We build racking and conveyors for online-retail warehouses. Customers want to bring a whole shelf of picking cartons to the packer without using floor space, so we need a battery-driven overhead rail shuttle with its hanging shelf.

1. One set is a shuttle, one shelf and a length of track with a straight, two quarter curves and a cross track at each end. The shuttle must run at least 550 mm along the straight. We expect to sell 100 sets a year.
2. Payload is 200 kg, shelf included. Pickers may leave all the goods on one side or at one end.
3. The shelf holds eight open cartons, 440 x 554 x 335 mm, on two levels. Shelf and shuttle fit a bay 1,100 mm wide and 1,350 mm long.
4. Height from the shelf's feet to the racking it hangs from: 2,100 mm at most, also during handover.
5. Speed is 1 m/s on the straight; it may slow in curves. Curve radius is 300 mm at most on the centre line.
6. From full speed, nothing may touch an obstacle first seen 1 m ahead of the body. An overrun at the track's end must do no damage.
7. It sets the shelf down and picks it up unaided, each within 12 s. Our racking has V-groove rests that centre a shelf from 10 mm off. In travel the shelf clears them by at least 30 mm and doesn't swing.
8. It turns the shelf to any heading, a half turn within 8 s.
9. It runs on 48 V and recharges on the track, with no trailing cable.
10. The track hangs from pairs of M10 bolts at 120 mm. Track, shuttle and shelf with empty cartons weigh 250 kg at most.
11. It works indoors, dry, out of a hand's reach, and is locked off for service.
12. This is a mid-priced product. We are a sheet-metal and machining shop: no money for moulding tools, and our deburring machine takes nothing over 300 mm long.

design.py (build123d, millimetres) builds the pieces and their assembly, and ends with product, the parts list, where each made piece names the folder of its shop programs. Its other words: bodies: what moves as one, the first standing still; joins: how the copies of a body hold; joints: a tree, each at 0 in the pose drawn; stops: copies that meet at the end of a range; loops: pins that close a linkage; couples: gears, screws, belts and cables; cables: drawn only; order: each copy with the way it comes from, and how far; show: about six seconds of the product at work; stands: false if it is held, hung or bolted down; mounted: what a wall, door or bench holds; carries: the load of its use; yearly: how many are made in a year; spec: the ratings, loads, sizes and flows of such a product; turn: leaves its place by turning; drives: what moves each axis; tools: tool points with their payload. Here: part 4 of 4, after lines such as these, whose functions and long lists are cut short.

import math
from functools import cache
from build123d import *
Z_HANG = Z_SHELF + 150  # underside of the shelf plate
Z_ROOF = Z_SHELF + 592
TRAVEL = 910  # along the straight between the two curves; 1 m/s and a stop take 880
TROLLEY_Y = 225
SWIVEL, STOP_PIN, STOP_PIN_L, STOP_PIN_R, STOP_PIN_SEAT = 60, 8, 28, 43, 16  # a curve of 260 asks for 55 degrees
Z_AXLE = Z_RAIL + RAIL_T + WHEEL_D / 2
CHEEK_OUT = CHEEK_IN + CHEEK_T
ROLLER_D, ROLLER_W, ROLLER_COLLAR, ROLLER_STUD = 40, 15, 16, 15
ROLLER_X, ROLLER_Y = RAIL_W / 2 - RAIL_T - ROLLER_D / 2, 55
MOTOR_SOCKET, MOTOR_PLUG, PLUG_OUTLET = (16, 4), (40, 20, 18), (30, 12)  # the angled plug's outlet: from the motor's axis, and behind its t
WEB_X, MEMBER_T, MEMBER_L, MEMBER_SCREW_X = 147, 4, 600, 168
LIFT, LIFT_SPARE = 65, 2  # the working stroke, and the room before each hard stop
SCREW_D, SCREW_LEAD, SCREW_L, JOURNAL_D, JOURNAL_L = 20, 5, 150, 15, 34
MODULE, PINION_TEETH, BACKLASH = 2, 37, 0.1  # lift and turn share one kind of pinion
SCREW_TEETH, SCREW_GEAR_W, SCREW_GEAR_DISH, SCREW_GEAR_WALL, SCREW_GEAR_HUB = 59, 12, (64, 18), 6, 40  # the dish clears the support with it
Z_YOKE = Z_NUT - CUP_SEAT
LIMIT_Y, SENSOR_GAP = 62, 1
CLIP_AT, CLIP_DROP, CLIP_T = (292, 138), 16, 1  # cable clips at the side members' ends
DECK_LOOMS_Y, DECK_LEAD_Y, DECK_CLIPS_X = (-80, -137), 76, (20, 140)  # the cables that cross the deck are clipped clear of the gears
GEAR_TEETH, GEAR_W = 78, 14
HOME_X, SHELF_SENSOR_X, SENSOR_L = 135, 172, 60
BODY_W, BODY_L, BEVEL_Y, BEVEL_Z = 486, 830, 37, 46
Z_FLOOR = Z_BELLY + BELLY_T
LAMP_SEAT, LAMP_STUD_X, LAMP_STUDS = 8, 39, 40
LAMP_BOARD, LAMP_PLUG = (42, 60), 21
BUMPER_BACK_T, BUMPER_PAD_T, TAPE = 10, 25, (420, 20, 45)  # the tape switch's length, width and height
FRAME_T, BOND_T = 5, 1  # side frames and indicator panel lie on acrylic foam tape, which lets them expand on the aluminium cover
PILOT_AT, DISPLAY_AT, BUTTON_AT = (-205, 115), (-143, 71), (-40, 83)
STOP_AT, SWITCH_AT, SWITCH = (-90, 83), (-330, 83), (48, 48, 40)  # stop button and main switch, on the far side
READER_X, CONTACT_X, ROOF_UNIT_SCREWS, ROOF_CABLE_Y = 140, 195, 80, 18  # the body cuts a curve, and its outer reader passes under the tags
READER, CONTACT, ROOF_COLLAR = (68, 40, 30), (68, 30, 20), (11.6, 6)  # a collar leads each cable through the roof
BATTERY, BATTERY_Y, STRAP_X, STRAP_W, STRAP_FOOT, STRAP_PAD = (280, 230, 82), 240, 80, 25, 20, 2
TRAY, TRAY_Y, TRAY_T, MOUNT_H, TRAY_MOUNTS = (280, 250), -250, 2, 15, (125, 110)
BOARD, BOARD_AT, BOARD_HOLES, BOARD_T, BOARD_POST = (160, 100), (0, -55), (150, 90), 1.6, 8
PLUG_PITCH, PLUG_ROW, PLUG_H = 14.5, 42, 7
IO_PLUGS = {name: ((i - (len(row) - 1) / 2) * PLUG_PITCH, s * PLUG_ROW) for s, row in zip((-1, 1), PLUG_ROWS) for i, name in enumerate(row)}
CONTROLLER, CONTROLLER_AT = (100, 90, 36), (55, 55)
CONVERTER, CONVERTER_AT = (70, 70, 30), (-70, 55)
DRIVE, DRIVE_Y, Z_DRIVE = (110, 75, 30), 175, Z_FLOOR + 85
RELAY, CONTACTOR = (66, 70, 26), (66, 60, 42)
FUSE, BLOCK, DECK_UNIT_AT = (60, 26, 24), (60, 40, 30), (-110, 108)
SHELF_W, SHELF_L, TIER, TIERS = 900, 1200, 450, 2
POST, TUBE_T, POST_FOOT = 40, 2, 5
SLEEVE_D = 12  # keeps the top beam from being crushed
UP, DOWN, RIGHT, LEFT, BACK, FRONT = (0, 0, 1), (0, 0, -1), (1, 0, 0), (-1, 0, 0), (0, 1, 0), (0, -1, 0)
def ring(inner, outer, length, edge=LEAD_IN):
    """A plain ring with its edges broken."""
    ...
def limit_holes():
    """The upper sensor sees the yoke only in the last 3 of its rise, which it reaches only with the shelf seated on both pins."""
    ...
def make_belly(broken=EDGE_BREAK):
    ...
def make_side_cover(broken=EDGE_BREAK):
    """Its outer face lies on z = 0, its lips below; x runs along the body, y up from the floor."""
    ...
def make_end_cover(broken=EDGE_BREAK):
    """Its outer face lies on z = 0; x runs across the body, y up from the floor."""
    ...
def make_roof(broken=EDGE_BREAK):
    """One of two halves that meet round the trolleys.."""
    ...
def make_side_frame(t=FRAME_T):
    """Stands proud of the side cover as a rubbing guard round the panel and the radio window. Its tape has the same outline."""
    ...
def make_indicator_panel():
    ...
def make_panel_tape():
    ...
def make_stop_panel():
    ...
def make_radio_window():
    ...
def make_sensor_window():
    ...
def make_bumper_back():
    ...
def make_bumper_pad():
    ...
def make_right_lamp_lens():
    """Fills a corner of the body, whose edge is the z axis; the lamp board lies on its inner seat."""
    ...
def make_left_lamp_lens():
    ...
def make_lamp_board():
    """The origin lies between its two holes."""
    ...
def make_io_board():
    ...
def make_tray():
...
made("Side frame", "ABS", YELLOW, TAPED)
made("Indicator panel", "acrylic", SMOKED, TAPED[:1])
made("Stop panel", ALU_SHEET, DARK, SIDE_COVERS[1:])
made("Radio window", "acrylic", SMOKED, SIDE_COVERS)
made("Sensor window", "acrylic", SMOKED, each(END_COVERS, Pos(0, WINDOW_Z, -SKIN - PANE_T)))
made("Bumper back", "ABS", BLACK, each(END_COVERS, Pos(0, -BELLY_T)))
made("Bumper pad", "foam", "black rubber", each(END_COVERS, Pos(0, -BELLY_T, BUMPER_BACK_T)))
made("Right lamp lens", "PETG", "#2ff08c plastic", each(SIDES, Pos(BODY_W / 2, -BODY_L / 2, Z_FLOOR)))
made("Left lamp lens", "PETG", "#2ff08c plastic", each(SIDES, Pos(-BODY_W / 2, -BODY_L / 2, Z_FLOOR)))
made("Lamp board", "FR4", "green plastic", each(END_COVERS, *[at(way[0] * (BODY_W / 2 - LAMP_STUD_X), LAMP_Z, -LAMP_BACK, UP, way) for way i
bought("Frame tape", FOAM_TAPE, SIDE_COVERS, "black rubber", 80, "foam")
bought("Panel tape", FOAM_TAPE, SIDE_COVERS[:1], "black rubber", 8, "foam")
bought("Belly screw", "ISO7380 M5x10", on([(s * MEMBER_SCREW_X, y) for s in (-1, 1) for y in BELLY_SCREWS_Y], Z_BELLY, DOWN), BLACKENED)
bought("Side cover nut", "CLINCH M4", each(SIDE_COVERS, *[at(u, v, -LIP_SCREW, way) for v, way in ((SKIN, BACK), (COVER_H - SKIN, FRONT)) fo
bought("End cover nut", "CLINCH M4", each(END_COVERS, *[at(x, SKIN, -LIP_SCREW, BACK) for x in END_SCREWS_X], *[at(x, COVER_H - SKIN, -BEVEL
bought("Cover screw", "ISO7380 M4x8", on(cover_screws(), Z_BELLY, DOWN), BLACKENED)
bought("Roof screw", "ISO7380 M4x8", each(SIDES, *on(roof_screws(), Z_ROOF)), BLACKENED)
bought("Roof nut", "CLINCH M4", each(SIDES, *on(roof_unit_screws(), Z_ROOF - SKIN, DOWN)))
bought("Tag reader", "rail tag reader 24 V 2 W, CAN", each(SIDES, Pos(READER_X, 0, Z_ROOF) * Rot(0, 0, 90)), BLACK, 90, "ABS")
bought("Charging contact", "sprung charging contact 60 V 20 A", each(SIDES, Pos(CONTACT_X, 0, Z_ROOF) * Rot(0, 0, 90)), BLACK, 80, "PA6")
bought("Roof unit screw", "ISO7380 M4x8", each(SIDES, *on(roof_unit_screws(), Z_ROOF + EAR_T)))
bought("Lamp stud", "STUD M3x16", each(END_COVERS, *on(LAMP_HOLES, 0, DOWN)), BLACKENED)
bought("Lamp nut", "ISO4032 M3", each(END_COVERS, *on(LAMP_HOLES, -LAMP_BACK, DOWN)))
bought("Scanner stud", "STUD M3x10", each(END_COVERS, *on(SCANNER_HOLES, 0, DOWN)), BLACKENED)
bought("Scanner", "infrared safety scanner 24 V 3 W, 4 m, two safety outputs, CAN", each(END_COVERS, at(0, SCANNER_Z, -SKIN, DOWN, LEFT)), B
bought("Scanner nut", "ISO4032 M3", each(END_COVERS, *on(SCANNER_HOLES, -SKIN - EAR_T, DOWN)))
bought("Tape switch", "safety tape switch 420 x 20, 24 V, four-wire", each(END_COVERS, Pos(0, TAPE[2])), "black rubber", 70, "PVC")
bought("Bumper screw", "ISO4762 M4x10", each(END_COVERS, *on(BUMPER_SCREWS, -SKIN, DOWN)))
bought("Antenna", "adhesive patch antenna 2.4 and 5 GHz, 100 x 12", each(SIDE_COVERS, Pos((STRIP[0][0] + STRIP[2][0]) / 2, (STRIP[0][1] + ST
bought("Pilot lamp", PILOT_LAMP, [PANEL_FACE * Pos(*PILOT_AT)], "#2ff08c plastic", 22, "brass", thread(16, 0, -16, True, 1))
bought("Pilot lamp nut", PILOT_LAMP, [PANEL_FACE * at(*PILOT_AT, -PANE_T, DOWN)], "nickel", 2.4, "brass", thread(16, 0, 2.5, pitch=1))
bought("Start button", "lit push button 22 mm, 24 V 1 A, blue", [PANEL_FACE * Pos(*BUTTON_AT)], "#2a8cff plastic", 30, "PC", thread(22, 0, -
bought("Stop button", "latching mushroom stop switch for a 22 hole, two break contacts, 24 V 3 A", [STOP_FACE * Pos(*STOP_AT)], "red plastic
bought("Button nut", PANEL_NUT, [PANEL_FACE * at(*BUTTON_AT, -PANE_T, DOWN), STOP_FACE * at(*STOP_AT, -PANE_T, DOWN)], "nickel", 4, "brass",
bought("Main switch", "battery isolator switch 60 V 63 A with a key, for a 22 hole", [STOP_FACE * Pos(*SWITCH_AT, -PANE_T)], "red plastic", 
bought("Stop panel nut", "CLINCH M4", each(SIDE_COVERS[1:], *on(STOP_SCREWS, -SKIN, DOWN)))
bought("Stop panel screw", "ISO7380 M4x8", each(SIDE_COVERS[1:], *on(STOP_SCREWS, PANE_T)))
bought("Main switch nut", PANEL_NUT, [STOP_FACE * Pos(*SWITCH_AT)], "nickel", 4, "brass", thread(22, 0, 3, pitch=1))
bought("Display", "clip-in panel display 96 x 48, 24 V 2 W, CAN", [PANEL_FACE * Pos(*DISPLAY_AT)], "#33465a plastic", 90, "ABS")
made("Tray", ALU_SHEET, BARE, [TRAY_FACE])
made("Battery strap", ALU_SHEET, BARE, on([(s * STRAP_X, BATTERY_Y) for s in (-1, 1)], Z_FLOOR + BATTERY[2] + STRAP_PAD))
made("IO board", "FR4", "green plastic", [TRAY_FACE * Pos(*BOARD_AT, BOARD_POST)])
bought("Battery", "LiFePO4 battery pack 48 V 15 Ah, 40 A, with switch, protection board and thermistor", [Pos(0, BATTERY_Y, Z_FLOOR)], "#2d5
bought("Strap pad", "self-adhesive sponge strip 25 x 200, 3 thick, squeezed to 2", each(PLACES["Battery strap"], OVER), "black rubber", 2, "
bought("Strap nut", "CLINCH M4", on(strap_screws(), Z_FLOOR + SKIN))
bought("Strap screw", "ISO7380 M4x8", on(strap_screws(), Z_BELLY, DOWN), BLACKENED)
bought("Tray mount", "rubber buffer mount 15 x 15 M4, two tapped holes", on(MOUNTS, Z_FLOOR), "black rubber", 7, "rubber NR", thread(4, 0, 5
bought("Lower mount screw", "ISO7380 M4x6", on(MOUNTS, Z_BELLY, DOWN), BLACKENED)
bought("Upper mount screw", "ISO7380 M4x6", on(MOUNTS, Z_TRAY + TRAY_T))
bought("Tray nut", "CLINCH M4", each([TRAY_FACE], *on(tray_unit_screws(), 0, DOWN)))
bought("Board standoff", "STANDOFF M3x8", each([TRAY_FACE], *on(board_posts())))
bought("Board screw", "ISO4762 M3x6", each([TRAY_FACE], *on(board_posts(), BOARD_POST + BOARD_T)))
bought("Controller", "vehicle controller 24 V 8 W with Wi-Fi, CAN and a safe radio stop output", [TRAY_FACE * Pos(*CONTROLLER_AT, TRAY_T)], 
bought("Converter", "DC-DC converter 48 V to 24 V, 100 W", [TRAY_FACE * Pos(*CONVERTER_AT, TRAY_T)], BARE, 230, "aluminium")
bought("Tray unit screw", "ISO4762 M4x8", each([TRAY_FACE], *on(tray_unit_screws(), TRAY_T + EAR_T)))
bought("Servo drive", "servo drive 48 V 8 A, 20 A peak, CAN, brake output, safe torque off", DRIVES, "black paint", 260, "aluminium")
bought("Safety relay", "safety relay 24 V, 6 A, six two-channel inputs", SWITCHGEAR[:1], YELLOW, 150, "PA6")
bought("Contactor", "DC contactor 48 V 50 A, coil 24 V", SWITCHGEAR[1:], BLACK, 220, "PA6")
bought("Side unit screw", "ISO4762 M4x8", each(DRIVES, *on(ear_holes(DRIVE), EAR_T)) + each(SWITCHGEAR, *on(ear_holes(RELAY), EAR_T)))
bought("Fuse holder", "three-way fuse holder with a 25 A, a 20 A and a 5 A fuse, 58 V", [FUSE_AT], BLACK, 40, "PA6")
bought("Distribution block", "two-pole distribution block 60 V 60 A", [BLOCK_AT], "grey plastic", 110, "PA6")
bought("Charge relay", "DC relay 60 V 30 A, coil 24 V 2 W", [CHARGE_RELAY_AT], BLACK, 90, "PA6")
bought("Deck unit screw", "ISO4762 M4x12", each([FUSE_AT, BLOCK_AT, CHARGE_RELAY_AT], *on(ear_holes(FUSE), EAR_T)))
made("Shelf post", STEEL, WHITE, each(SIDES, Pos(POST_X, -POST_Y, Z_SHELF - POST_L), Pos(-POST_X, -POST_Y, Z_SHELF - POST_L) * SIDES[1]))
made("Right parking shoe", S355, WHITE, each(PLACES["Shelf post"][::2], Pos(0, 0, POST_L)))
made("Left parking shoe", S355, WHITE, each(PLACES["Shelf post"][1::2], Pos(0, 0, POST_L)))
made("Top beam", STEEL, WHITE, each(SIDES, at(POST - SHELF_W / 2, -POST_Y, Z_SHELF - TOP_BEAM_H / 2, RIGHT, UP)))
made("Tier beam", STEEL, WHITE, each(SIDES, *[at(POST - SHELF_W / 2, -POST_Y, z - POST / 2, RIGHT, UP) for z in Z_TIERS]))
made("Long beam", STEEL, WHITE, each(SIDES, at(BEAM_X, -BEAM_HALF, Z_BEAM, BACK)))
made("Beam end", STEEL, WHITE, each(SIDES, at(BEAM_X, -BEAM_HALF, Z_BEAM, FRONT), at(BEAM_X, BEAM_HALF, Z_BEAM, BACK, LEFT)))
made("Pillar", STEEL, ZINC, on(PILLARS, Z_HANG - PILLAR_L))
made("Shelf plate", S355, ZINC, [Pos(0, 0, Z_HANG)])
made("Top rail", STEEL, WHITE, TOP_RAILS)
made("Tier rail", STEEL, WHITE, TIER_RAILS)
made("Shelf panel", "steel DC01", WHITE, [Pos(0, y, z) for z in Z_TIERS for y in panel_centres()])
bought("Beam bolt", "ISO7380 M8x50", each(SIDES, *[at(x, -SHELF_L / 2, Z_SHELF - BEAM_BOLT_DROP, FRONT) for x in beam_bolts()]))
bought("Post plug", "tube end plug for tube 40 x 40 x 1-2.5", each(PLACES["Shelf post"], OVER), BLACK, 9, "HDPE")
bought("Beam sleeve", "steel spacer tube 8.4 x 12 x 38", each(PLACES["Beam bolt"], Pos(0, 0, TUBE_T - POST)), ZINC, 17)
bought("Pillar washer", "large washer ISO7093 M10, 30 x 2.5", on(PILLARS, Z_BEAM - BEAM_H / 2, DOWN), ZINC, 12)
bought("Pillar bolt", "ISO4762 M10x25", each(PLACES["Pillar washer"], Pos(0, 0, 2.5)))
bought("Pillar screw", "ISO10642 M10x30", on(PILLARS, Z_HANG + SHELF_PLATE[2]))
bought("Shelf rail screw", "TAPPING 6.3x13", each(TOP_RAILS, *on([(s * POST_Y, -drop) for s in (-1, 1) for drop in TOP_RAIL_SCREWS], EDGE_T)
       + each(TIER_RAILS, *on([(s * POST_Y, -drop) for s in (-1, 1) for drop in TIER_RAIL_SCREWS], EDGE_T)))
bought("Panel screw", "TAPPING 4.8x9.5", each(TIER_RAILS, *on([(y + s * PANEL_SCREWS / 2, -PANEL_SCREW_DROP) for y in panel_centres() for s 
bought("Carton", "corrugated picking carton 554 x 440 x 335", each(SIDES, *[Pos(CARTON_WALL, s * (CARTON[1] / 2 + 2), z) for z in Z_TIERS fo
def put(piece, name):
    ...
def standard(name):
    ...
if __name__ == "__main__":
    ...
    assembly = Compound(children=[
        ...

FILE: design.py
        *put(make_sensor(8, SENSOR_L), "Shelf sensor"),  # Shelf sensor
        *standard("Head sensor nut"),  # Head sensor nut
        *put(make_hexagon_post(), "Housing post"),  # Housing post
        *standard("Housing post screw"),  # Housing post screw
        *standard("Hatch nut"),  # Hatch nut
        *standard("Hatch screw"),  # Hatch screw
        *put(make_belly(), "Belly"),  # Belly
        *put(make_side_cover(), "Side cover"),  # Side cover
        *put(make_end_cover(), "End cover"),  # End cover
        *put(make_roof(), "Roof"),  # Roof
        *put(make_side_frame(), "Side frame"),  # Side frame
        *put(make_indicator_panel(), "Indicator panel"),  # Indicator panel
        *put(make_side_frame(BOND_T), "Frame tape"),  # Frame tape
        *put(make_panel_tape(), "Panel tape"),  # Panel tape
        *put(make_stop_panel(), "Stop panel"),  # Stop panel
        *put(make_radio_window(), "Radio window"),  # Radio window
        *put(make_sensor_window(), "Sensor window"),  # Sensor window
        *put(make_bumper_back(), "Bumper back"),  # Bumper back
        *put(make_bumper_pad(), "Bumper pad"),  # Bumper pad
        *put(make_right_lamp_lens(), "Right lamp lens"),  # Right lamp lens
        *put(make_left_lamp_lens(), "Left lamp lens"),  # Left lamp lens
        *put(make_lamp_board(), "Lamp board"),  # Lamp board
        *standard("Belly screw"),  # Belly screw
        *standard("Side cover nut"),  # Side cover nut
        *standard("End cover nut"),  # End cover nut
        *standard("Cover screw"),  # Cover screw
        *standard("Roof screw"),  # Roof screw
        *standard("Roof nut"),  # Roof nut
        *put(make_unit(READER, ROOF_COLLAR), "Tag reader"),  # Tag reader
        *put(make_unit(CONTACT, ROOF_COLLAR), "Charging contact"),  # Charging contact
        *standard("Roof unit screw"),  # Roof unit screw
        *standard("Lamp stud"),  # Lamp stud
        *standard("Lamp nut"),  # Lamp nut
        *standard("Scanner stud"),  # Scanner stud
        *put(make_scanner(), "Scanner"),  # Scanner
        *standard("Scanner nut"),  # Scanner nut
        *put(make_tape_switch(), "Tape switch"),  # Tape switch
        *standard("Bumper screw"),  # Bumper screw
        *put(make_block(100, 12, 2), "Antenna"),  # Antenna
        *put(make_panel_part(18, 3.8, 16, 26), "Pilot lamp"),  # Pilot lamp
        *put(make_panel_nut(16, 19, 2.5), "Pilot lamp nut"),  # Pilot lamp nut
        *put(make_panel_part(28, 5, 22, 35), "Start button"),  # Start button
        *put(make_stop_button(), "Stop button"),  # Stop button
        *put(make_panel_nut(22, 25, 3), "Button nut"),  # Button nut
        *put(make_main_switch(), "Main switch"),  # Main switch
        *put(make_panel_nut(22, 25, 3), "Main switch nut"),  # Main switch nut
        *standard("Stop panel nut"),  # Stop panel nut
        *standard("Stop panel screw"),  # Stop panel screw
        *put(make_display(), "Display"),  # Display
        *put(make_tray(), "Tray"),  # Tray
        *put(make_battery_strap(), "Battery strap"),  # Battery strap
        *put(make_io_board(), "IO board"),  # IO board
        *put(make_battery(), "Battery"),  # Battery
        *put(make_block(STRAP_W, 200, STRAP_PAD), "Strap pad"),  # Strap pad
        *standard("Strap nut"),  # Strap nut
        *standard("Strap screw"),  # Strap screw
        *put(make_rubber_mount(MOUNT_H, MOUNT_H, 4, 5), "Tray mount"),  # Tray mount
        *standard("Lower mount screw"),  # Lower mount screw
        *standard("Upper mount screw"),  # Upper mount screw
        *standard("Tray nut"),  # Tray nut
        *standard("Board standoff"),  # Board standoff
        *standard("Board screw"),  # Board screw
        *put(make_unit(CONTROLLER), "Controller"),  # Controller
        *put(make_unit(CONVERTER), "Converter"),  # Converter
        *standard("Tray unit screw"),  # Tray unit screw
        *put(make_unit(DRIVE), "Servo drive"),  # Servo drive
        *put(make_unit(RELAY), "Safety relay"),  # Safety relay
        *put(make_unit(CONTACTOR), "Contactor"),  # Contactor
        *standard("Side unit screw"),  # Side unit screw
        *put(make_unit(FUSE), "Fuse holder"),  # Fuse holder
        *put(make_unit(BLOCK), "Distribution block"),  # Distribution block
        *put(make_unit(BLOCK), "Charge relay"),  # Charge relay
        *standard("Deck unit screw"),  # Deck unit screw
        *put(make_shelf_post(), "Shelf post"),  # Shelf post
        *put(make_right_parking_shoe(), "Right parking shoe"),  # Right parking shoe
        *put(make_left_parking_shoe(), "Left parking shoe"),  # Left parking shoe
        *put(make_top_beam(), "Top beam"),  # Top beam
        *put(make_tier_beam(), "Tier beam"),  # Tier beam
        *put(make_long_beam(), "Long beam"),  # Long beam
        *put(make_beam_end(), "Beam end"),  # Beam end
        *put(make_pillar(), "Pillar"),  # Pillar
        *put(make_shelf_plate(), "Shelf plate"),  # Shelf plate
        *put(make_top_rail(), "Top rail"),  # Top rail
        *put(make_tier_rail(), "Tier rail"),  # Tier rail
        *put(make_shelf_panel(), "Shelf panel"),  # Shelf panel
        *standard("Beam bolt"),  # Beam bolt
        *put(make_tube_plug(), "Post plug"),  # Post plug
        *put(ring(8.4, SLEEVE_D, POST - TUBE_T, 0), "Beam sleeve"),  # Beam sleeve
        *put(make_large_washer(10, 2.5), "Pillar washer"),  # Pillar washer
        *standard("Pillar bolt"),  # Pillar bolt
        *standard("Pillar screw"),  # Pillar screw
        *standard("Shelf rail screw"),  # Shelf rail screw
        *standard("Panel screw"),  # Panel screw
        *put(make_carton(), "Carton"),  # Carton
    ])

# ================================================================ what moves, what holds, and the order of assembly
def copies(*names, share=(0, 1)):
    """The copies of these pieces; share (k, n) takes the k-th of n equal parts of each."""
    k, n = share
    return [f"{name}-{i + 1}" for name in names for i in range(k * len(PLACES[name]) // n, (k + 1) * len(PLACES[name]) // n)]


def place_of(copy):
    name, number = copy.rsplit("-", 1)
    return PLACES[name][int(number) - 1]


def point(place, x=0, y=0, z=0):
    return [round(v, 3) for v in (place * Pos(x, y, z)).position]


def heading(place, way=UP):
    return [round(v, 4) + 0 for v in (place * Pos(*way)).position - place.position]


def hinge(name, base, moves, copy, **words):
    """About the z axis of a copy."""
    return {"name": name, "type": "hinge", "on": base, "moves": moves, "at": point(place_of(copy)), "axis": heading(place_of(copy)), **words}


def joined(kind, first, second, per=1):
    """Each copy of the second piece serves so many of the first."""
    return [[copy, f"{second}-{i // per + 1}", kind] for i, copy in enumerate(copies(first))]


def fit(*names, way=UP, travel=40, share=(0, 1)):
    """Brings copies in, each from the side that is named in its own frame."""
    sides = {}
    for copy in copies(*names, share=share):
        sides.setdefault(tuple(heading(place_of(copy), way)), []).append(copy)
    return [{"put": group, "from": list(side), "travel": travel} for side, group in sides.items()]


def unit(name, steps, way, travel):
    """Built aside, then brought in as one."""
    return [{"group": name, "steps": steps}, {"put": [f"@{name}"], "from": list(way), "travel": travel}]


ENDS = ("front", "rear")
LIFT_PIECES = ("Lift yoke", "Ball nut", "Ball nut screw", "Guide bush", "Guide bush screw", "Bearing cup", "Cup screw", "Neck bearing outer", "Circlip")
SHELF_PIECES = tuple(PIECES)[tuple(PIECES).index("Shelf post"):]
TRACK_PIECES = tuple(PIECES)[:tuple(PIECES).index("Cheek")]
TROLLEY_PIECES = ("Cheek", "Cheek dowel", "Striker", "Striker screw", "Motor slide", "Slide washer", "Slide screw", "Catch plate", "Swivel pin", "Roller plate", "Roller plate screw", "Axle bearing outer",
                  "Travel motor", "Travel motor screw", "Travel motor plug", "Trolley clip", "Trolley clip screw", "Travel chain", "Guide roller stud", "Guide roller nut", "Sway roller stud",
                  "Kingpin", "Kingpin screw", "Swivel bearing cone", "Seal sleeve", "Kingpin nut", "Catch bolt", "Apron", "Apron screw")
AXLE_PIECES = ("Axle", "Axle bearing inner", "Axle sleeve", "Axle sprocket", "Sprocket key", "Sprocket spacer", "Drive wheel", "Free wheel bearings", "Wheel key", "Wheel washer", "Wheel screw")


def motor_shaft(name, hub, share=(0, 1)):
    return [hub, *copies(*[f"{name} {part}" for part in ("motor shaft", "shaft washer", "shaft screw")], share=share)]


bodies = {"track": copies(*TRACK_PIECES),
          "lift": copies(*LIFT_PIECES),
          "ball screw": copies("Ball screw", "Support bearings", "Support nut", "Screw gear", "Screw gear washer", "Screw gear screw"),
          "lift motor shaft": motor_shaft("Lift", "Pinion-2"),
          "pinion": motor_shaft("Turn", "Pinion-1"),
          "turntable": copies("Slewing ring inner", "Turn hub", "Turn gear", "Coupling plate", "Inner ring screw", "Home target", "Clamp pad"),
          "hook": copies("T-head", "T-head neck", "T-head screw", "T-head dowel", "Taper pin", "Feather key", "Neck bearing inner", "Neck nut",
                         *SHELF_PIECES)}  # the shelf rests on the T-head, clamped while it is raised, and stays behind when it is parked
joints = [{"name": "travel", "type": "slide", "on": "track", "moves": "front trolley", "at": [0, -TROLLEY_Y, Z_AXLE], "axis": [0, 1, 0], "range": [-TRAVEL, 0]},
          hinge("front swivel", "front trolley", "chassis", "Kingpin-1", range=[-SWIVEL, SWIVEL]),
          hinge("rear swivel", "chassis", "rear trolley", "Kingpin-2", range=[-SWIVEL, SWIVEL]),
          {"name": "lift", "type": "slide", "on": "chassis", "moves": "lift", "at": [0, 0, Z_YOKE], "axis": [0, 0, 1], "range": [-LIFT - LIFT_SPARE, LIFT_SPARE]},
          hinge("turn", "chassis", "turntable", "Slewing ring inner-1", range=[-180, 180]),
          hinge("neck", "lift", "hook", "Neck bearing inner-1"),
          hinge("ball screw", "chassis", "ball screw", "Ball screw-1"),
          hinge("lift motor", "chassis", "lift motor shaft", "Lift motor shaft-1"),
          hinge("pinion", "chassis", "pinion", "Pinion-1", axis=list(UP))]
couples = [{"follows": "ball screw", "drive": "lift", "ratio": -360 / SCREW_LEAD, "between": ["Ball screw-1", "Ball nut-1"], "unit": True},
           {"follows": "lift motor", "drive": "ball screw", "ratio": -SCREW_TEETH / PINION_TEETH, "between": ["Pinion-2", "Screw gear-1"]},
           {"follows": "pinion", "drive": "turn", "ratio": -GEAR_TEETH / PINION_TEETH, "between": ["Pinion-1", "Turn gear-1"]},
           {"follows": "neck", "drive": "turn", "ratio": 1, "between": ["Feather key-1", "Turn hub-1"]}]
# The lift asks 2.2 kN, 3.1 with all goods at one end, and 4.2 to squeeze the clamp pads.
drives = [{"joint": "travel", "by": ["Travel motor-1", "Travel motor shaft-1"], "rated": 340, "peak": 800, "speed": 1000, "brake": True},  # one entry for both motors, 170 N each
          {"joint": "lift", "by": ["Lift motor-1", "Lift motor shaft-1"], "rated": 5300, "peak": 9000, "speed": 25, "brake": True},  # 0.64 N m x 5 x 59/37 on a lead of 5, 83 % efficient; the servo drive limits the peak
          {"joint": "turn", "by": ["Turn motor-1", "Turn motor shaft-1"], "rated": 50, "peak": 75, "speed": 30, "brake": True}]  # 0.32 N m x 100 x 78/37, 75 % efficient; the gearbox limits the peak
# The rail steers the rear trolley by its two pairs of guide rollers, and so sets both swivels.
# The vehicle has no route selector: at a junction the track's own turning plate sets the way. That plate is a machine of the warehouse and is left out
loops = [{"between": ["track", "rear trolley"], "type": "slot", "at": [0, TROLLEY_Y + s * ROLLER_Y, Z_ROLLER_PLATE - ROLLER_COLLAR - ROLLER_W / 2], "axis": [0, 0, 1], "along": [0, 1, 0]} for s in (-1, 1)]
stops = [{"joint": "lift", "at": LIFT_SPARE, "between": ["T-head neck-1", "Turn hub-1"]}, {"joint": "lift", "at": -LIFT - LIFT_SPARE, "between": ["Guide bush-1", "Stop collar-1"]}]
for k, end in enumerate(ENDS):
    trolley, half, n = f"{end} trolley", (k, 2), k + 1
    bodies[trolley] = copies(*TROLLEY_PIECES, share=half)
    stops += [{"joint": f"{end} swivel", "at": s * SWIVEL, "between": [f"Swivel pin-{n}", f"Swivel stop-{pin}"]} for s, pin in zip((1, -1), ((2, 1), (3, 4))[k])]
    axle, wheel = f"{end} axle", f"{end} free wheel"
    bodies[axle] = copies(*AXLE_PIECES, share=half)
    bodies[wheel] = [f"Free wheel-{n}"]
    bodies[f"{end} motor shaft"] = motor_shaft("Travel", f"Motor sprocket-{n}", half)
    joints += [hinge(axle, trolley, axle, f"Axle-{n}"), hinge(wheel, axle, wheel, f"Free wheel-{n}"),  # on the straight the free wheel keeps pace with its axle
               hinge(f"{end} motor", trolley, f"{end} motor shaft", f"Travel motor shaft-{n}")]
    couples += [{"follows": axle, "drive": "travel", "between": [f"Drive wheel-{n}", f"Rail-{n}"], "friction": True},
                {"follows": f"{end} motor", "drive": axle, "between": [f"Motor sprocket-{n}", f"Axle sprocket-{n}"], "belt": f"Travel chain-{n}"}]
    for copy in copies("Guide roller", "Sway roller", share=half):
        bodies[copy.lower()] = [copy]
        joints.append(hinge(copy.lower(), trolley, copy.lower(), copy))
moving = {copy for body in bodies.values() for copy in body}
bodies["chassis"] = [copy for copy in copies(*PIECES) if copy not in moving]

# Every screw of the track, the trolleys, the lift and the head goes in with medium thread locker; the M8 bolts in the aluminium track take 10 N m.
joins = [*[join for side in ("Outer", "Inner") for plate in (f"{side} curve flange", "Curve bridge") for join in joined("weld", plate, f"{side} curve wall")], *joined("weld", "Splice ledge", "Splice yoke", 2),
         *joined("press", "Axle bearing inner", "Axle", 2), *[[copy, f"Cheek-{i // 2 * 2 + 1}", "press"] for i, copy in enumerate(copies("Cheek dowel"))], *joined("press", "Swivel seal", "Kingpin housing", 2),
         *joined("clamp", "Stop collar", "Guide rod"), *joined("snap", "Circlip", "Bearing cup"), *joined("press", "Taper pin", "T-head", 2), *joined("press", "T-head dowel", "T-head"),
         *joined("press", "Swivel pin", "Kingpin"), *joined("press", "Swivel stop", "Deck", 4), *joined("glue", "Strap pad", "Battery strap"),
         *joined("press", "Deck nut", "Side member", 4), *joined("press", "Belly nut", "Side member", 4),
         *joined("press", "Hatch nut", "Lower housing", 4), *joined("press", "Side cover nut", "Side cover", 8), *joined("press", "End cover nut", "End cover", 5),
         *joined("press", "Roof nut", "Roof", 4), *joined("press", "Lamp stud", "End cover", 4), *joined("press", "Scanner stud", "End cover", 2),
         *joined("press", "Strap nut", "Battery strap", 2), *joined("press", "Tray nut", "Tray", 4), *joined("press", "Board standoff", "Tray", 4),
         *joined("glue", "Frame tape", "Side cover"), *joined("glue", "Side frame", "Frame tape"), *joined("glue", "Radio window", "Side cover"), *joined("glue", "Antenna", "Radio window"),
         ["Panel tape-1", "Side cover-1", "glue"], ["Indicator panel-1", "Panel tape-1", "glue"], ["Stop panel-1", "Side cover-2", "glue"], *[[copy, "Side cover-2", "press"] for copy in copies("Stop panel nut")], ["Display-1", "Indicator panel-1", "clamp"],
         *joined("glue", "Sensor window", "End cover"), *joined("glue", "Tape switch", "End cover"), *joined("glue", "Bumper pad", "Bumper back"),
         *joined("press", "Post plug", "Shelf post"), *joined("weld", "Shelf post", "Top beam", 2), *joined("weld", "Beam end", "Long beam", 2),
         *[[f"Tier beam-{TIERS * k + t + 1}", f"Shelf post-{2 * k + p + 1}", "weld"] for k in range(2) for t in range(TIERS) for p in range(2)],
         *[[f"{hand} parking shoe-{k + 1}", f"Shelf post-{2 * k + p + 1}", "weld"] for k in range(2) for p, hand in enumerate(("Right", "Left"))],
         ["Shelf plate-1", "T-head-1", "rests"],
         *[[copy, f"Shelf panel-{3 * (i // 2 % TIERS) + p}", "rests"] for i, copy in enumerate(copies("Carton")) for p in (2, 3 if point(place_of(copy))[1] > 0 else 1)]]


def drive_end(name, hub, share=(0, 1)):
    """A motor's plug, and the hub on its shaft."""
    return [*fit(f"{name} motor plug", share=share, travel=15), {"put": [hub], "from": heading(place_of(hub)), "travel": 40}, *fit(f"{name} shaft washer", share=share), *fit(f"{name} shaft screw", share=share)]


def trolley_steps(k):
    half, end, frame = (k, 2), ENDS[k], TROLLEYS[k]
    mine = lambda *names, **words: fit(*names, share=half, **words)
    one = lambda copy, way, travel=80: {"put": [copy], "from": heading(frame, way), "travel": travel}
    axle = [{"put": [f"Axle-{k + 1}"]}, *mine("Sprocket key"), *mine("Axle sprocket", travel=100), *mine("Sprocket spacer", travel=80)]
    motor = [{"put": [f"Motor slide-{k + 1}"]}, *mine("Travel motor", "Travel motor shaft", way=DOWN), *mine("Travel motor screw", travel=30), *drive_end("Travel", f"Motor sprocket-{k + 1}", half)]
    rollers = [{"put": [f"Roller plate-{k + 1}"]}, *mine("Guide roller stud", "Guide roller"), *mine("Guide roller nut")]
    return [{"put": [f"Kingpin-{k + 1}"]}, *mine("Swivel pin"), one(f"Cheek-{2 * k + 1}", UP), *mine("Cheek dowel"), *unit(f"{end} axle", axle, heading(frame, LEFT), 110),
            *unit(f"{end} drive", motor, heading(frame, RIGHT), 60), *mine("Slide washer"), *mine("Slide screw"), *mine("Trolley clip"), *mine("Trolley clip screw"),
            {"put": [f"Travel chain-{k + 1}"], "in_place": "opened"}, one(f"Cheek-{2 * k + 2}", LEFT), *mine("Axle bearing inner", "Axle bearing outer", travel=70), *mine("Kingpin screw"),
            *mine("Axle sleeve", travel=60), *mine("Wheel key"), *mine("Drive wheel", travel=50), *mine("Free wheel", "Free wheel bearings", travel=50), *mine("Wheel washer"), *mine("Wheel screw"),
            *mine("Striker"), *mine("Striker screw"), *unit(f"{end} roller plate", rollers, UP, 50), *mine("Roller plate screw"), *mine("Sway roller stud", "Sway roller"),
            one(f"Apron-{k + 1}", FRONT, 220), *mine("Apron screw")]


def side_cover_steps(k):
    mine = lambda *names, **words: fit(*names, share=(k, 2), **words)
    fittings = [[*fit("Panel tape"), *fit("Indicator panel"), *fit("Display"), *fit("Pilot lamp", "Start button", travel=50), *fit("Pilot lamp nut")],
                [*fit("Stop panel nut", travel=8), *fit("Stop panel"), *fit("Stop panel screw"), *fit("Stop button", travel=60), *fit("Main switch", way=DOWN), *fit("Main switch nut")]][k]
    return [{"put": [f"Side cover-{k + 1}"]}, *mine("Side cover nut", travel=8), *mine("Frame tape"), *mine("Side frame"), *mine("Radio window"), *mine("Antenna", way=DOWN), *fittings, *mine("Button nut", travel=60)]


def end_cover_steps(k):
    mine = lambda *names, **words: fit(*names, share=(k, 2), **words)
    return [{"put": [f"End cover-{k + 1}"]}, *mine("End cover nut", travel=8), *mine("Lamp stud", "Scanner stud", way=DOWN), *mine("Sensor window", way=DOWN),
            *mine("Right lamp lens", "Left lamp lens", way=BACK), *mine("Lamp board", way=DOWN), *mine("Lamp nut"), *mine("Scanner"), *mine("Scanner nut"),
            *mine("Bumper back"), *mine("Bumper screw"), *mine("Tape switch"), *mine("Bumper pad")]


def roof_steps(k):
    mine = lambda *names, **words: fit(*names, share=(k, 2), **words)
    return [{"put": [f"Roof-{k + 1}"]}, *mine("Roof nut"), *mine("Tag reader", "Charging contact"), *mine("Roof unit screw")]


def welded(first, others):
    return [{"put": [first]}, *[{"put": [copy], "from": way, "travel": 60} for copy, way in others]]


SCREW_STEPS = [{"put": copies("Ball screw", "Ball nut")}, *fit("Lift yoke", travel=140), *fit("Ball nut screw"), *fit("Guide bush", travel=90), *fit("Guide bush screw")]
CUP_STEPS = [{"put": ["Bearing cup-1"]}, *fit("Neck bearing outer", "Neck bearing inner", travel=60), *fit("Circlip")]
HOUSING_STEPS = [{"put": ["Lower housing-1"]}, *fit("Hatch nut", travel=10), *fit("Hatch"), *fit("Hatch screw")]
# The head is built on the bench, upside down on its rods, so that hub, gear and coupling plate lie on their spigots until the screws are in.
HEAD_STEPS = [{"put": ["Turn plate-1"]}, *fit("Slewing ring outer", "Slewing ring inner"), *fit("Outer ring screw"), *fit("Turn motor", "Turn motor shaft", way=DOWN, travel=50),
              *fit("Turn motor screw", travel=30), *drive_end("Turn", "Pinion-1"), *fit("Guide rod"), *fit("Lower rod screw"), *fit("Stop collar", travel=220), *fit("Collar screw"),
              *fit("Home sensor", "Shelf sensor", travel=70), *fit("Head sensor nut"), *fit("Housing post", way=DOWN), *fit("Turn hub", way=DOWN), *fit("Turn gear", way=DOWN, travel=50),
              *unit("lower housing", HOUSING_STEPS, DOWN, 140), *fit("Housing post screw"),
              *unit("coupling plate", [{"put": ["Coupling plate-1"]}, *fit("Home target"), *fit("Clamp pad")], DOWN, 30), *fit("Inner ring screw", travel=80),
              *unit("neck", [{"put": ["T-head neck-1"]}, *fit("Feather key")], DOWN, 240), *unit("bearing cup", CUP_STEPS, UP, 130), *fit("Neck nut"),
              *unit("ball screw", SCREW_STEPS, UP, 160), *fit("Cup screw")]
TRAY_STEPS = [{"put": ["Tray-1"]}, *fit("Tray nut"), *fit("Board standoff", way=DOWN), *fit("IO board"), *fit("Board screw"), *fit("Controller", "Converter"), *fit("Tray unit screw"),
              *fit("Tray mount", way=DOWN), *fit("Upper mount screw")]
BELLY_STEPS = [{"put": ["Belly-1"]}, *unit("tray", TRAY_STEPS, UP, 30), *fit("Lower mount screw"), *fit("Battery"),
               *[step for k in range(2) for step in unit(f"strap {k + 1}", [{"put": [f"Battery strap-{k + 1}"]}, *fit("Strap nut", "Strap pad", share=(k, 2), travel=10)], UP, 100)], *fit("Strap screw")]
HOOK_STEPS = [{"put": ["T-head-1"]}, *fit("Taper pin"), *fit("T-head dowel"), *fit("Shelf plate", travel=60), *fit("Pillar", way=DOWN), *fit("Pillar screw")]

SHELF_STEPS = [*[step for k in range(2) for step in unit(f"long beam {k + 1}", welded(f"Long beam-{k + 1}", [(c, heading(place_of(c))) for c in copies("Beam end", share=(k, 2))]), DOWN, 60)],
               *fit("Pillar washer"), *fit("Pillar bolt"),
               *[step for k in range(2) for step in unit(f"end frame {k + 1}", welded(f"Shelf post-{2 * k + 1}", [
                   *[(c, heading(SIDES[k], LEFT)) for c in copies("Top beam", "Tier beam", share=(k, 2))], (f"Shelf post-{2 * k + 2}", heading(SIDES[k], LEFT)),
                   *[(c, list(UP)) for c in copies("Right parking shoe", "Left parking shoe", share=(k, 2))]]), heading(SIDES[k], FRONT), 60)],
               *fit("Post plug", travel=20), *fit("Beam sleeve", travel=50), *fit("Beam bolt", travel=60), *fit("Top rail", way=FRONT, travel=50), *fit("Tier rail"), *fit("Shelf rail screw"),
               *fit("Shelf panel", travel=60), *fit("Panel screw"), *fit("Carton", way=RIGHT, travel=460)]
STRAIGHT_STEPS = [{"put": ["Hanger yoke-1"]}, *fit("Rail", way=DOWN, travel=110, share=(0, 3)), {"put": ["Hanger yoke-2"], "from": list(UP), "travel": 150}, *fit("Hanger bolt", share=(0, 2))]


def branch_steps(k):
    """A curve and its cross rail; each piece slides endwise onto the one before."""
    half, rest, n = (k, 2), (k + 2, 4), k + 1
    along, across = heading(CURVES[k], BACK), heading(CURVES[k], LEFT)
    splice = lambda i, way: unit(f"splice {i + 1}", welded(f"Splice yoke-{i + 1}", [(c, list(DOWN)) for c in copies("Splice ledge", share=(i, 4))]), way, 170)
    side = lambda name: welded(f"{name} curve flange-{n}", [(f"{name} curve wall-{n}", list(UP))])
    curve = [*side("Outer"), *fit("Curve bridge", share=half), *unit(f"inner curve {n}", side("Inner"), DOWN, 60), *fit("Rail tag", share=half)]
    stop = [{"put": [f"End stop-{n}"]}, *fit("Buffer", "Buffer rod", share=half, travel=110), *fit("Buffer nut", share=half, travel=220)]
    return [*splice(k, along), *fit("Splice bolt", share=(k, 4)), *unit(f"curve {n}", curve, along, 60), *fit("Curve bolt", "Ledge bolt", share=(k, 4)),
            *splice(k + 2, across), *fit("Curve bolt", share=rest), {"put": copies("Rail", share=(n, 3)), "from": across, "travel": 140}, *fit("Splice bolt", "Ledge bolt", share=rest),
            *fit("Hanger yoke", travel=150, share=rest), *fit("Hanger bolt", share=rest), *unit(f"end stop {n}", stop, heading(END_STOPS[k]), 220), *fit("End stop bolt", share=half)]


def charger_steps(k):
    steps = [{"put": [f"Charging bracket-{k + 1}"]}, *fit("Charging bar", way=DOWN, share=(k, 2)), *fit("Charging bar screw", share=(k, 2))]
    return unit(f"charging bar {k + 1}", steps, heading(CHARGERS[k], RIGHT), 60)


VEHICLE_STEPS = [
    {"put": ["Deck-1"]}, *fit("Kingpin housing", way=DOWN), *fit("Housing screw"), *fit("Swivel stop"), *fit("Swivel bearing cup", "Swivel bearing cone"), *fit("Swivel seal"),
    *fit("Lift motor", "Lift motor shaft", way=DOWN, travel=60), *fit("Lift motor screw", travel=30), *drive_end("Lift", "Pinion-2"),
    *fit("Fuse holder", "Distribution block", "Charge relay"), *fit("Deck unit screw"),
    *[step for k in range(2) for step in unit(f"member {k + 1}", [{"put": [f"Side member-{k + 1}"]}, *fit("Deck nut", "Belly nut", travel=10, share=(k, 2))], DOWN, 40)],
    *fit("Deck screw"), *fit("Limit sensor"), *fit("Limit sensor nut"), *fit("Servo drive", "Safety relay", "Contactor"), *fit("Side unit screw"), *fit("Loom clip", "Lead clip"), *fit("Clip screw"),
    *[step for k, end in enumerate(ENDS) for step in unit(f"{end} trolley", trolley_steps(k), UP, 100)],
    *fit("Seal sleeve", way=DOWN), *fit("Kingpin nut", way=DOWN), *fit("Catch plate", way=DOWN, travel=20), *fit("Catch bolt", travel=100),
    *unit("belly", BELLY_STEPS, DOWN, 120), *fit("Belly screw"), *unit("lift head", HEAD_STEPS, DOWN, 230), *fit("Upper rod screw", travel=32),
    *fit("Screw support", "Support bearings", travel=60), *fit("Support screw"), *fit("Support nut"), *fit("Screw gear", travel=45), *fit("Screw gear washer"), *fit("Screw gear screw"),
    *[step for k in range(2) for step in unit(f"end cover {k + 1}", end_cover_steps(k), heading(END_COVERS[k]), 80)],
    *[step for k in range(2) for step in unit(f"roof {k + 1}", roof_steps(k), heading(SIDE_COVERS[k]), 250)],
    *[step for k in range(2) for step in unit(f"side cover {k + 1}", side_cover_steps(k), heading(SIDE_COVERS[k]), 80)], *fit("Cover screw"), *fit("Roof screw")]
order = [*STRAIGHT_STEPS, *branch_steps(0), *unit("vehicle", VEHICLE_STEPS, FRONT, 1650), *branch_steps(1), *charger_steps(0), *charger_steps(1), *fit("Charging bracket bolt"),
         *unit("hook", HOOK_STEPS, DOWN, 40), *fit("T-head screw", travel=80), *SHELF_STEPS]


# ================================================================ cables; their heights count from the floor of the body
def cable(d, *route, finish="black rubber"):
    """A cable through corner points, each corner bent at 3.2 diameters. A body's name starts a free loop to the points that this body carries."""
    runs = [["chassis"]]
    for item in route:
        runs.append([item]) if isinstance(item, str) else runs[-1].append(Vector(*item) + Vector(0, 0, Z_FLOOR))
    through = []
    for body, *points in runs:
        ways = [(b - a).normalized() for a, b in zip(points, points[1:])]
        marks = [(points[0], ways[0])]
        for corner, before, after in zip(points[1:], ways, ways[1:]):
            back = 3.2 * d * math.tan(math.radians(before.get_angle(after)) / 2)
            marks += [(corner - before * back, before), (corner + after * back, after)]
        through += [[body, [round(v, 2) for v in p], [round(v, 3) for v in way]] for p, way in [*marks, (points[-1], ways[-1])]]
    return {"d": d, "finish": finish, "through": through}


def plug(name, height):
    """Down from a height into a socket of the I/O board."""
    x, y = IO_PLUGS[name][0] + BOARD_AT[0], IO_PLUGS[name][1] + BOARD_AT[1] + TRAY_Y
    return (x, y, height), (x, y, MOUNT_H + BOARD_POST + BOARD_T + PLUG_H)


def socket(size, place, x, height):
    """Down from a height into a unit on the tray."""
    return (place[0] + x, TRAY_Y + place[1], height), (place[0] + x, TRAY_Y + place[1], MOUNT_H + TRAY_T + size[2])


def controller(x, height):
    return socket(CONTROLLER, CONTROLLER_AT, x, height)


def converter(x, height):
    return socket(CONVERTER, CONVERTER_AT, x, height)


def side_unit(size, x, y, row=0):
    """From x in a side bay into a unit on the side member."""
    z = Z_DRIVE - Z_FLOOR + row
    return (x, y, z), (math.copysign(WEB_X + MEMBER_T + size[2], x), y, z)


def motor_plug(copy, run):
    """Straight into the outlet of a motor's plug."""
    return [tuple(point(Pos(0, 0, -Z_FLOOR) * place_of(copy), PLUG_OUTLET[0] + x, 0, PLUG_OUTLET[1])) for x in (run, 0)]


def at_end(k, *points):
    """Points at the front end, or turned to the rear."""
    return [(x * (1 - 2 * k), y * (1 - 2 * k), z) for x, y, z in points]


def swivel_loop(k):
    """From a clip on the side member in a slack loop to a clip near the swivel's axis, and on beside a trolley's motor to its plug."""
    x, z = WEB_X + MEMBER_T + CLIP_T + 3.5, CLIP_AT[1]
    cheek, high = CHEEK_OUT + CLIP_T + 3.5, Z_LEAD - Z_FLOOR
    return (*at_end(k, (205, -185, z), (x, -235, z), (x, -352, z), (115, -352, z)), f"{ENDS[k]} trolley",
            *at_end(k, (45, -290, high - 15), (cheek, -270, high), (cheek, -215, high)), *motor_plug(f"Travel motor plug-{k + 1}", 24))


RED, BLUE = "red rubber", "blue rubber"
LIFT_PLUG, TURN_PLUG = motor_plug("Lift motor plug-1", 28), motor_plug("Turn motor plug-1", 14)
ON_DECK, UNDER_ROOF = Z_DECK_TOP - Z_FLOOR + CLIP_T, Z_ROOF - Z_FLOOR - ROOF_COLLAR[1]
LAMP_PLUG_X, LAMP_PLUG_Y = BODY_W / 2 - LAMP_STUD_X + LAMP_PLUG, BODY_L / 2 - LAMP_BACK - PLUG_H
# Supply rails
#   48 V, 5 A: battery (15 Ah, 40 A, own protection) > main switch on the stop panel > 5 A fuse > converter.
#   48 V drives, 25 A: main switch > 25 A fuse > contactor > distribution block on 4 mm2 > four servo drives (8 A, 20 A peak each) on 2 x 2.5 mm2; the return is the block's second pole.
#   Charging, 58 V, 15 A: the warehouse's charger > the two bars on the track > roof contacts > charge relay > 20 A fuse > the battery's charge socket.
#     The relay closes only while the vehicle stands under the bars, so the contacts are dead elsewhere, and whenever the main switch is off.
#   24 V, 4 A, of which 2 are used: converter > controller (0.4 A, and 0.6 A for its CAN units), I/O board (0.5 A), safety relay (0.2 A) and contactor coil (0.3 A).
# Loads and inputs
#   Front and rear travel motor, lift motor (5.5 A, 16 A peak), turn motor (3 A, 9 A peak): one servo drive each; one hybrid cable with an angled plug holds phases, encoder and brake.
#   Four corner lamps, the pilot lamp and the charge relay's coil: switched outputs of the I/O board.
#   Two limit sensors, home sensor, shelf sensor and start button: its inputs. With a shelf in sight, travel needs the upper limit sensor: the shelf is then seated and clamped.
#   Two scanners, two tag readers, display, I/O board and drives: the controller's CAN ports.  Two antennas: its radio.
#   Stop button, both tape switches, both scanners' safety outputs and the radio stop: the safety relay, which drops the contactor and the drives' torque enable; the brakes then close.
# In the bays the cables are tied into looms.
cables = [
    # 48 V
    cable(6, (-116, 215, 92), (-116, 215, 122), (-116, 342, 122), (-165, 342, 95), (SWITCH[2] - BODY_W / 2, 342, 95), finish=RED),
    cable(6, (-214, 318, SWITCH_AT[1] + SWITCH[1] / 2), (-214, 318, 188), (-214, 240, 188), (-116, 150, 193), (-116, 114, 193), finish=RED),
    cable(6, (-116, 102, 193), (-116, 60, 193), (-218, 20, 193), *side_unit(CONTACTOR, -218, 20), finish=RED),
    cable(6, *side_unit(CONTACTOR, -218, -20)[::-1], (-218, -20, 199), (-116, -60, 199), (-116, -102, 199), finish=RED),
    cable(6, (-104, 232, 92), (-104, 232, 140), (-132, 150, 140), (-132, -20, 140), (-132, -20, 191), (-132, -88, 191), finish=BLUE),
    cable(7, (-122, -114, 199), (-122, -175, 199), (-204, -211, 199), *side_unit(DRIVE, -204, -211)),
    cable(7, (-130, -114, 199), (-130, -145, 199), (-229, -145, 199), (-229, 211, 199), *side_unit(DRIVE, -229, 211)),
    *[cable(7, (-85, start, 198), (-58, start, 198), (-15, y, ON_DECK + 3.5), (210, y, ON_DECK + 3.5), (210, end, ON_DECK + 3.5), *side_unit(DRIVE, 210, end))
      for y, start, end in zip(DECK_LOOMS_Y, (-104, -112), (148, -215))],
    cable(4, (-98, 102, 193), (-98, 25, 193), (-98, 25, 142), (-116, -20, 142), (-116, -130, 142), (-95, -150, 142), (-95, -195, 142), *converter(-25, 100)[1:], finish=RED),
    cable(4, (-108, -114, 199), (-108, -165, 199), (-108, -165, 125), *converter(-17, 95), finish=BLUE),
    # charging
    cable(5, (CONTACT_X, ROOF_CABLE_Y, UNDER_ROOF), (CONTACT_X, ROOF_CABLE_Y, 199), (130, 70, 199), (130, 102, 199), finish=RED),
    cable(5, (92, 102, 199), (92, 82, 199), (-88, 82, 193), (-88, 102, 193), finish=RED),
    cable(5, (-100, 114, 193), (-100, 165, 193), (-100, 165, 111), (-88, 230, 111), (-104, 272, 111), (-104, 272, 92), finish=RED),
    cable(5, (-CONTACT_X, -ROOF_CABLE_Y, UNDER_ROOF), (-CONTACT_X, -ROOF_CABLE_Y, 150), (-CONTACT_X, 235, 150), (-CONTACT_X, 264, 111), (-116, 264, 111), (-116, 264, 92), finish=BLUE),
    cable(3, *plug("charge relay", 60)[::-1], (214, -347, 60), (214, -300, 22), (214, 108, 22), (187, 108, 60), (187, 108, 199), (135, 108, 199)),
    # servo motors
    *[cable(7, *at_end(k, *side_unit(DRIVE, 205, -185)[::-1]), *swivel_loop(k), finish="orange rubber") for k in range(2)],
    cable(7, *side_unit(DRIVE, 205, 163)[::-1], (205, 270, 100), (137, 270, 100), (137, 84, 100), (137, 84, LIFT_PLUG[0][2]), *LIFT_PLUG, finish="orange rubber"),
    cable(7, *side_unit(DRIVE, -205, -163)[::-1], (-205, -270, 100), (-137, -270, 100), (-137, -110, TURN_PLUG[0][2]), *TURN_PLUG, finish="orange rubber"),
    # 24 V, CAN and torque enable
    cable(4, *converter(25, 72)[::-1], *controller(-40, 72)),
    cable(4, *converter(15, 68)[::-1], *plug("supply", 68)),
    cable(4, *converter(5, 100)[::-1], (-65, -280, 100), (-65, -280, 72), (190, -280, 72), (190, -240, 24), (190, -12, 24), *side_unit(RELAY, 192, -12)),
    cable(4, *controller(-33, 76)[::-1], *plug("bus", 76)),
    cable(4, *controller(41, 85)[::-1], (96, -262, 85), (197, -262, 85), *side_unit(DRIVE, 197, -202)),
    cable(4, *side_unit(DRIVE, 196, -135)[::-1], (196, -135, 122), (196, -4, 122), *side_unit(RELAY, 196, -4)),
    cable(4, *side_unit(RELAY, 196, 12)[::-1], (196, 12, 115), (196, 135, 115), *side_unit(DRIVE, 196, 135)),

    cable(4, *side_unit(DRIVE, 196, 190)[::-1], (196, 190, 30), (196, 396, 30), (196, 396, 104), (-196, 396, 104), (-196, 396, 30), (-196, 200, 30), *side_unit(DRIVE, -196, 200)),
    cable(4, *side_unit(DRIVE, -196, 135)[::-1], (-196, 135, 36), (-196, -135, 36), *side_unit(DRIVE, -196, -135)),
    # stop circuit; what crosses the rear bay lies above the battery, which slides out to the rear
    cable(4, *side_unit(RELAY, 203, 4)[::-1], (203, 4, 182), (150, 70, 182), (-208, 70, 182), (-208, 0, 140), *side_unit(CONTACTOR, -208, 0)),
    cable(4, (-199, -STOP_AT[0], STOP_AT[1]), (-184, -STOP_AT[0], STOP_AT[1]), (-184, -STOP_AT[0], 16), (-184, 386, 16), (-184, 386, 104), (190, 386, 104), (190, 386, 16), (190, 18, 16), *side_unit(RELAY, 192, 18), finish=RED),
    cable(4, (200, -BODY_L / 2, TAPE[2]), (200, -380, TAPE[2]), (200, -330, 30), (200, -24, 30), *side_unit(RELAY, 200, -24)),
    cable(4, (-200, BODY_L / 2, TAPE[2]), (-200, 390, TAPE[2]), (-200, 390, 110), (202, 390, 110), (202, 390, TAPE[2]), (202, 24, 30), *side_unit(RELAY, 202, 24)),
    cable(4, (45, -383.5, 196), (45, -368, 196), (208, -368, 196), (208, -290, 152), (188, -200, 152), (188, -18, 152), (192, -18, 120), *side_unit(RELAY, 192, -18, 4)),
    cable(4, (45, 383.5, 196), (45, 368, 196), (208, 368, 196), (208, 290, 152), (203, 200, 152), (203, 27, 152), *side_unit(RELAY, 203, 27, 4)),
    cable(4, *controller(0, 104)[::-1], (55, -278, 104), (209, -278, 104), (209, -230, 112), (209, -200, 45), (209, -8, 45), *side_unit(RELAY, 209, -8, -4)),
    # lift and head sensors
    *[cable(3, *plug(name, 72 + 5 * i)[::-1], (-220, -263, 72 + 5 * i), (-220, -230, 28 + 4 * i), (-224 + 14 * i, LIMIT_Y, 28 + 4 * i), (-224 + 14 * i, LIMIT_Y, z), (-LIMIT_FACE - SENSOR_L, LIMIT_Y, z))
      for i, (name, (_, z)) in enumerate(zip(("top", "bottom"), limit_holes()))],
    *[cable(3, *plug(name, 80)[::-1], (43 + 4 * i, -115, 80), (43 + 4 * i, -115, 14), (43 + 4 * i, -86 - 4 * i, 14), (43 + 4 * i, -86 - 4 * i, -38), (x, -86 - 4 * i, -38), (x, 0, -38),
            (x, 0, Z_SENSOR + SENSOR_L - Z_FLOOR)) for i, (name, x) in enumerate((("home", HOME_X), ("shelf", SHELF_SENSOR_X)))],
    # lamps and panel
    *[cable(3, *plug(f"front lamp {i + 1}", 50)[::-1], (s * LAMP_PLUG_X, -370, 50), (s * LAMP_PLUG_X, -370, LAMP_Z), (s * LAMP_PLUG_X, -LAMP_PLUG_Y, LAMP_Z)) for i, s in enumerate((-1, 1))],
    *[cable(3, *plug(f"rear lamp {i + 1}", 55)[::-1], (s * LAMP_PLUG_X, -347, 55), (s * LAMP_PLUG_X, -310, 12), (s * LAMP_PLUG_X, 370, 12), (s * LAMP_PLUG_X, 370, LAMP_Z), (s * LAMP_PLUG_X, LAMP_PLUG_Y, LAMP_Z))
      for i, s in enumerate((-1, 1))],
    cable(3, *plug("pilot lamp", 66)[::-1], (190, -357, 66), (190, -357, 115), (190, *PILOT_AT), (220 + BOND_T, *PILOT_AT)),
    cable(4, *plug("start", 72)[::-1], (208, -347, 72), (208, -300, 36), (194, BUTTON_AT[0], 36), (194, *BUTTON_AT), (211 + BOND_T, *BUTTON_AT)),
    cable(4, *controller(33, 70)[::-1], (88, -268, 70), (200, -268, 70), (200, -230, 40), (200, DISPLAY_AT[0], 40), (200, *DISPLAY_AT), (218 + BOND_T, *DISPLAY_AT)),
    # scanners, tag readers and antennas
    cable(4, *controller(-25, 85)[::-1], (30, -365, 85), (30, -365, 196), (30, -383.5, 196)),
    cable(4, *controller(25, 90)[::-1], (80, -274, 90), (230, -274, 90), (230, -274, 20), (230, 365, 20), (230, 365, 120), (30, 365, 120), (30, 365, 196), (30, 383.5, 196)),
    *[cable(4, *controller(17 - 28 * k, 112)[::-1], (72 - 28 * k, -270, 112), ((1 - 2 * k) * 222, -270, 112), ((1 - 2 * k) * 222, -270, 165),
            *at_end(k, (222, ROOF_CABLE_Y - 12, 165), (222, ROOF_CABLE_Y - 12, 245), (READER_X, ROOF_CABLE_Y, 245), (READER_X, ROOF_CABLE_Y, UNDER_ROOF))) for k in range(2)],
    cable(2, *controller(6, 64)[::-1], (61, -258, 64), (219, -258, 64), (219, -220, 40), (219, 262, 40), (219, 262, 56), (241, 262, 56)),
    cable(2, *controller(-6, 62)[::-1], (49, -272, 62), (-200, -272, 56), (-220, -262, 56), (-241, -262, 56)),
]

product = {
    "name": "Overhead rail shuttle with hanging shelf",
    "yearly": 100,
    "pieces": PIECES,
    "bodies": bodies,
    "joins": joins,
    "joints": joints,
    "stops": stops,
    "loops": loops,
    "couples": couples,
    "drives": drives,
    "tools": [{"on": "T-head-1", "at": [0, 0, Z_HANG], "payload_kg": 200}],
    "carries": [{"on": copies("Shelf panel"), "newtons": 1260}],  # the goods that make up the 200 kg
    "cables": cables,
    "order": order,
    "show": [{"light": True, "seconds": 0.5},
             {"move": {"travel": -TRAVEL}, "seconds": 2},
             {"move": {"turn": 90}, "seconds": 1.5}, {"move": {"lift": -LIFT}, "seconds": 1}, {"move": {"lift": 0}, "seconds": 0.7},
             {"move": {"turn": 0, "travel": 0}, "seconds": 2}],
    "stands": False,  # it runs overhead, out of a hand's reach, and its main switch is locked off for service: wheels, chains and coupling have no guards of their own
    "mounted": copies("Hanger yoke", "Splice yoke"),
    "spec": {"grams": 212000, "volts": 48},  # a low estimate: the pieces' volumes give about 239 kg, with 87 of vehicle, 72 of shelf and cartons and 80 of track
}
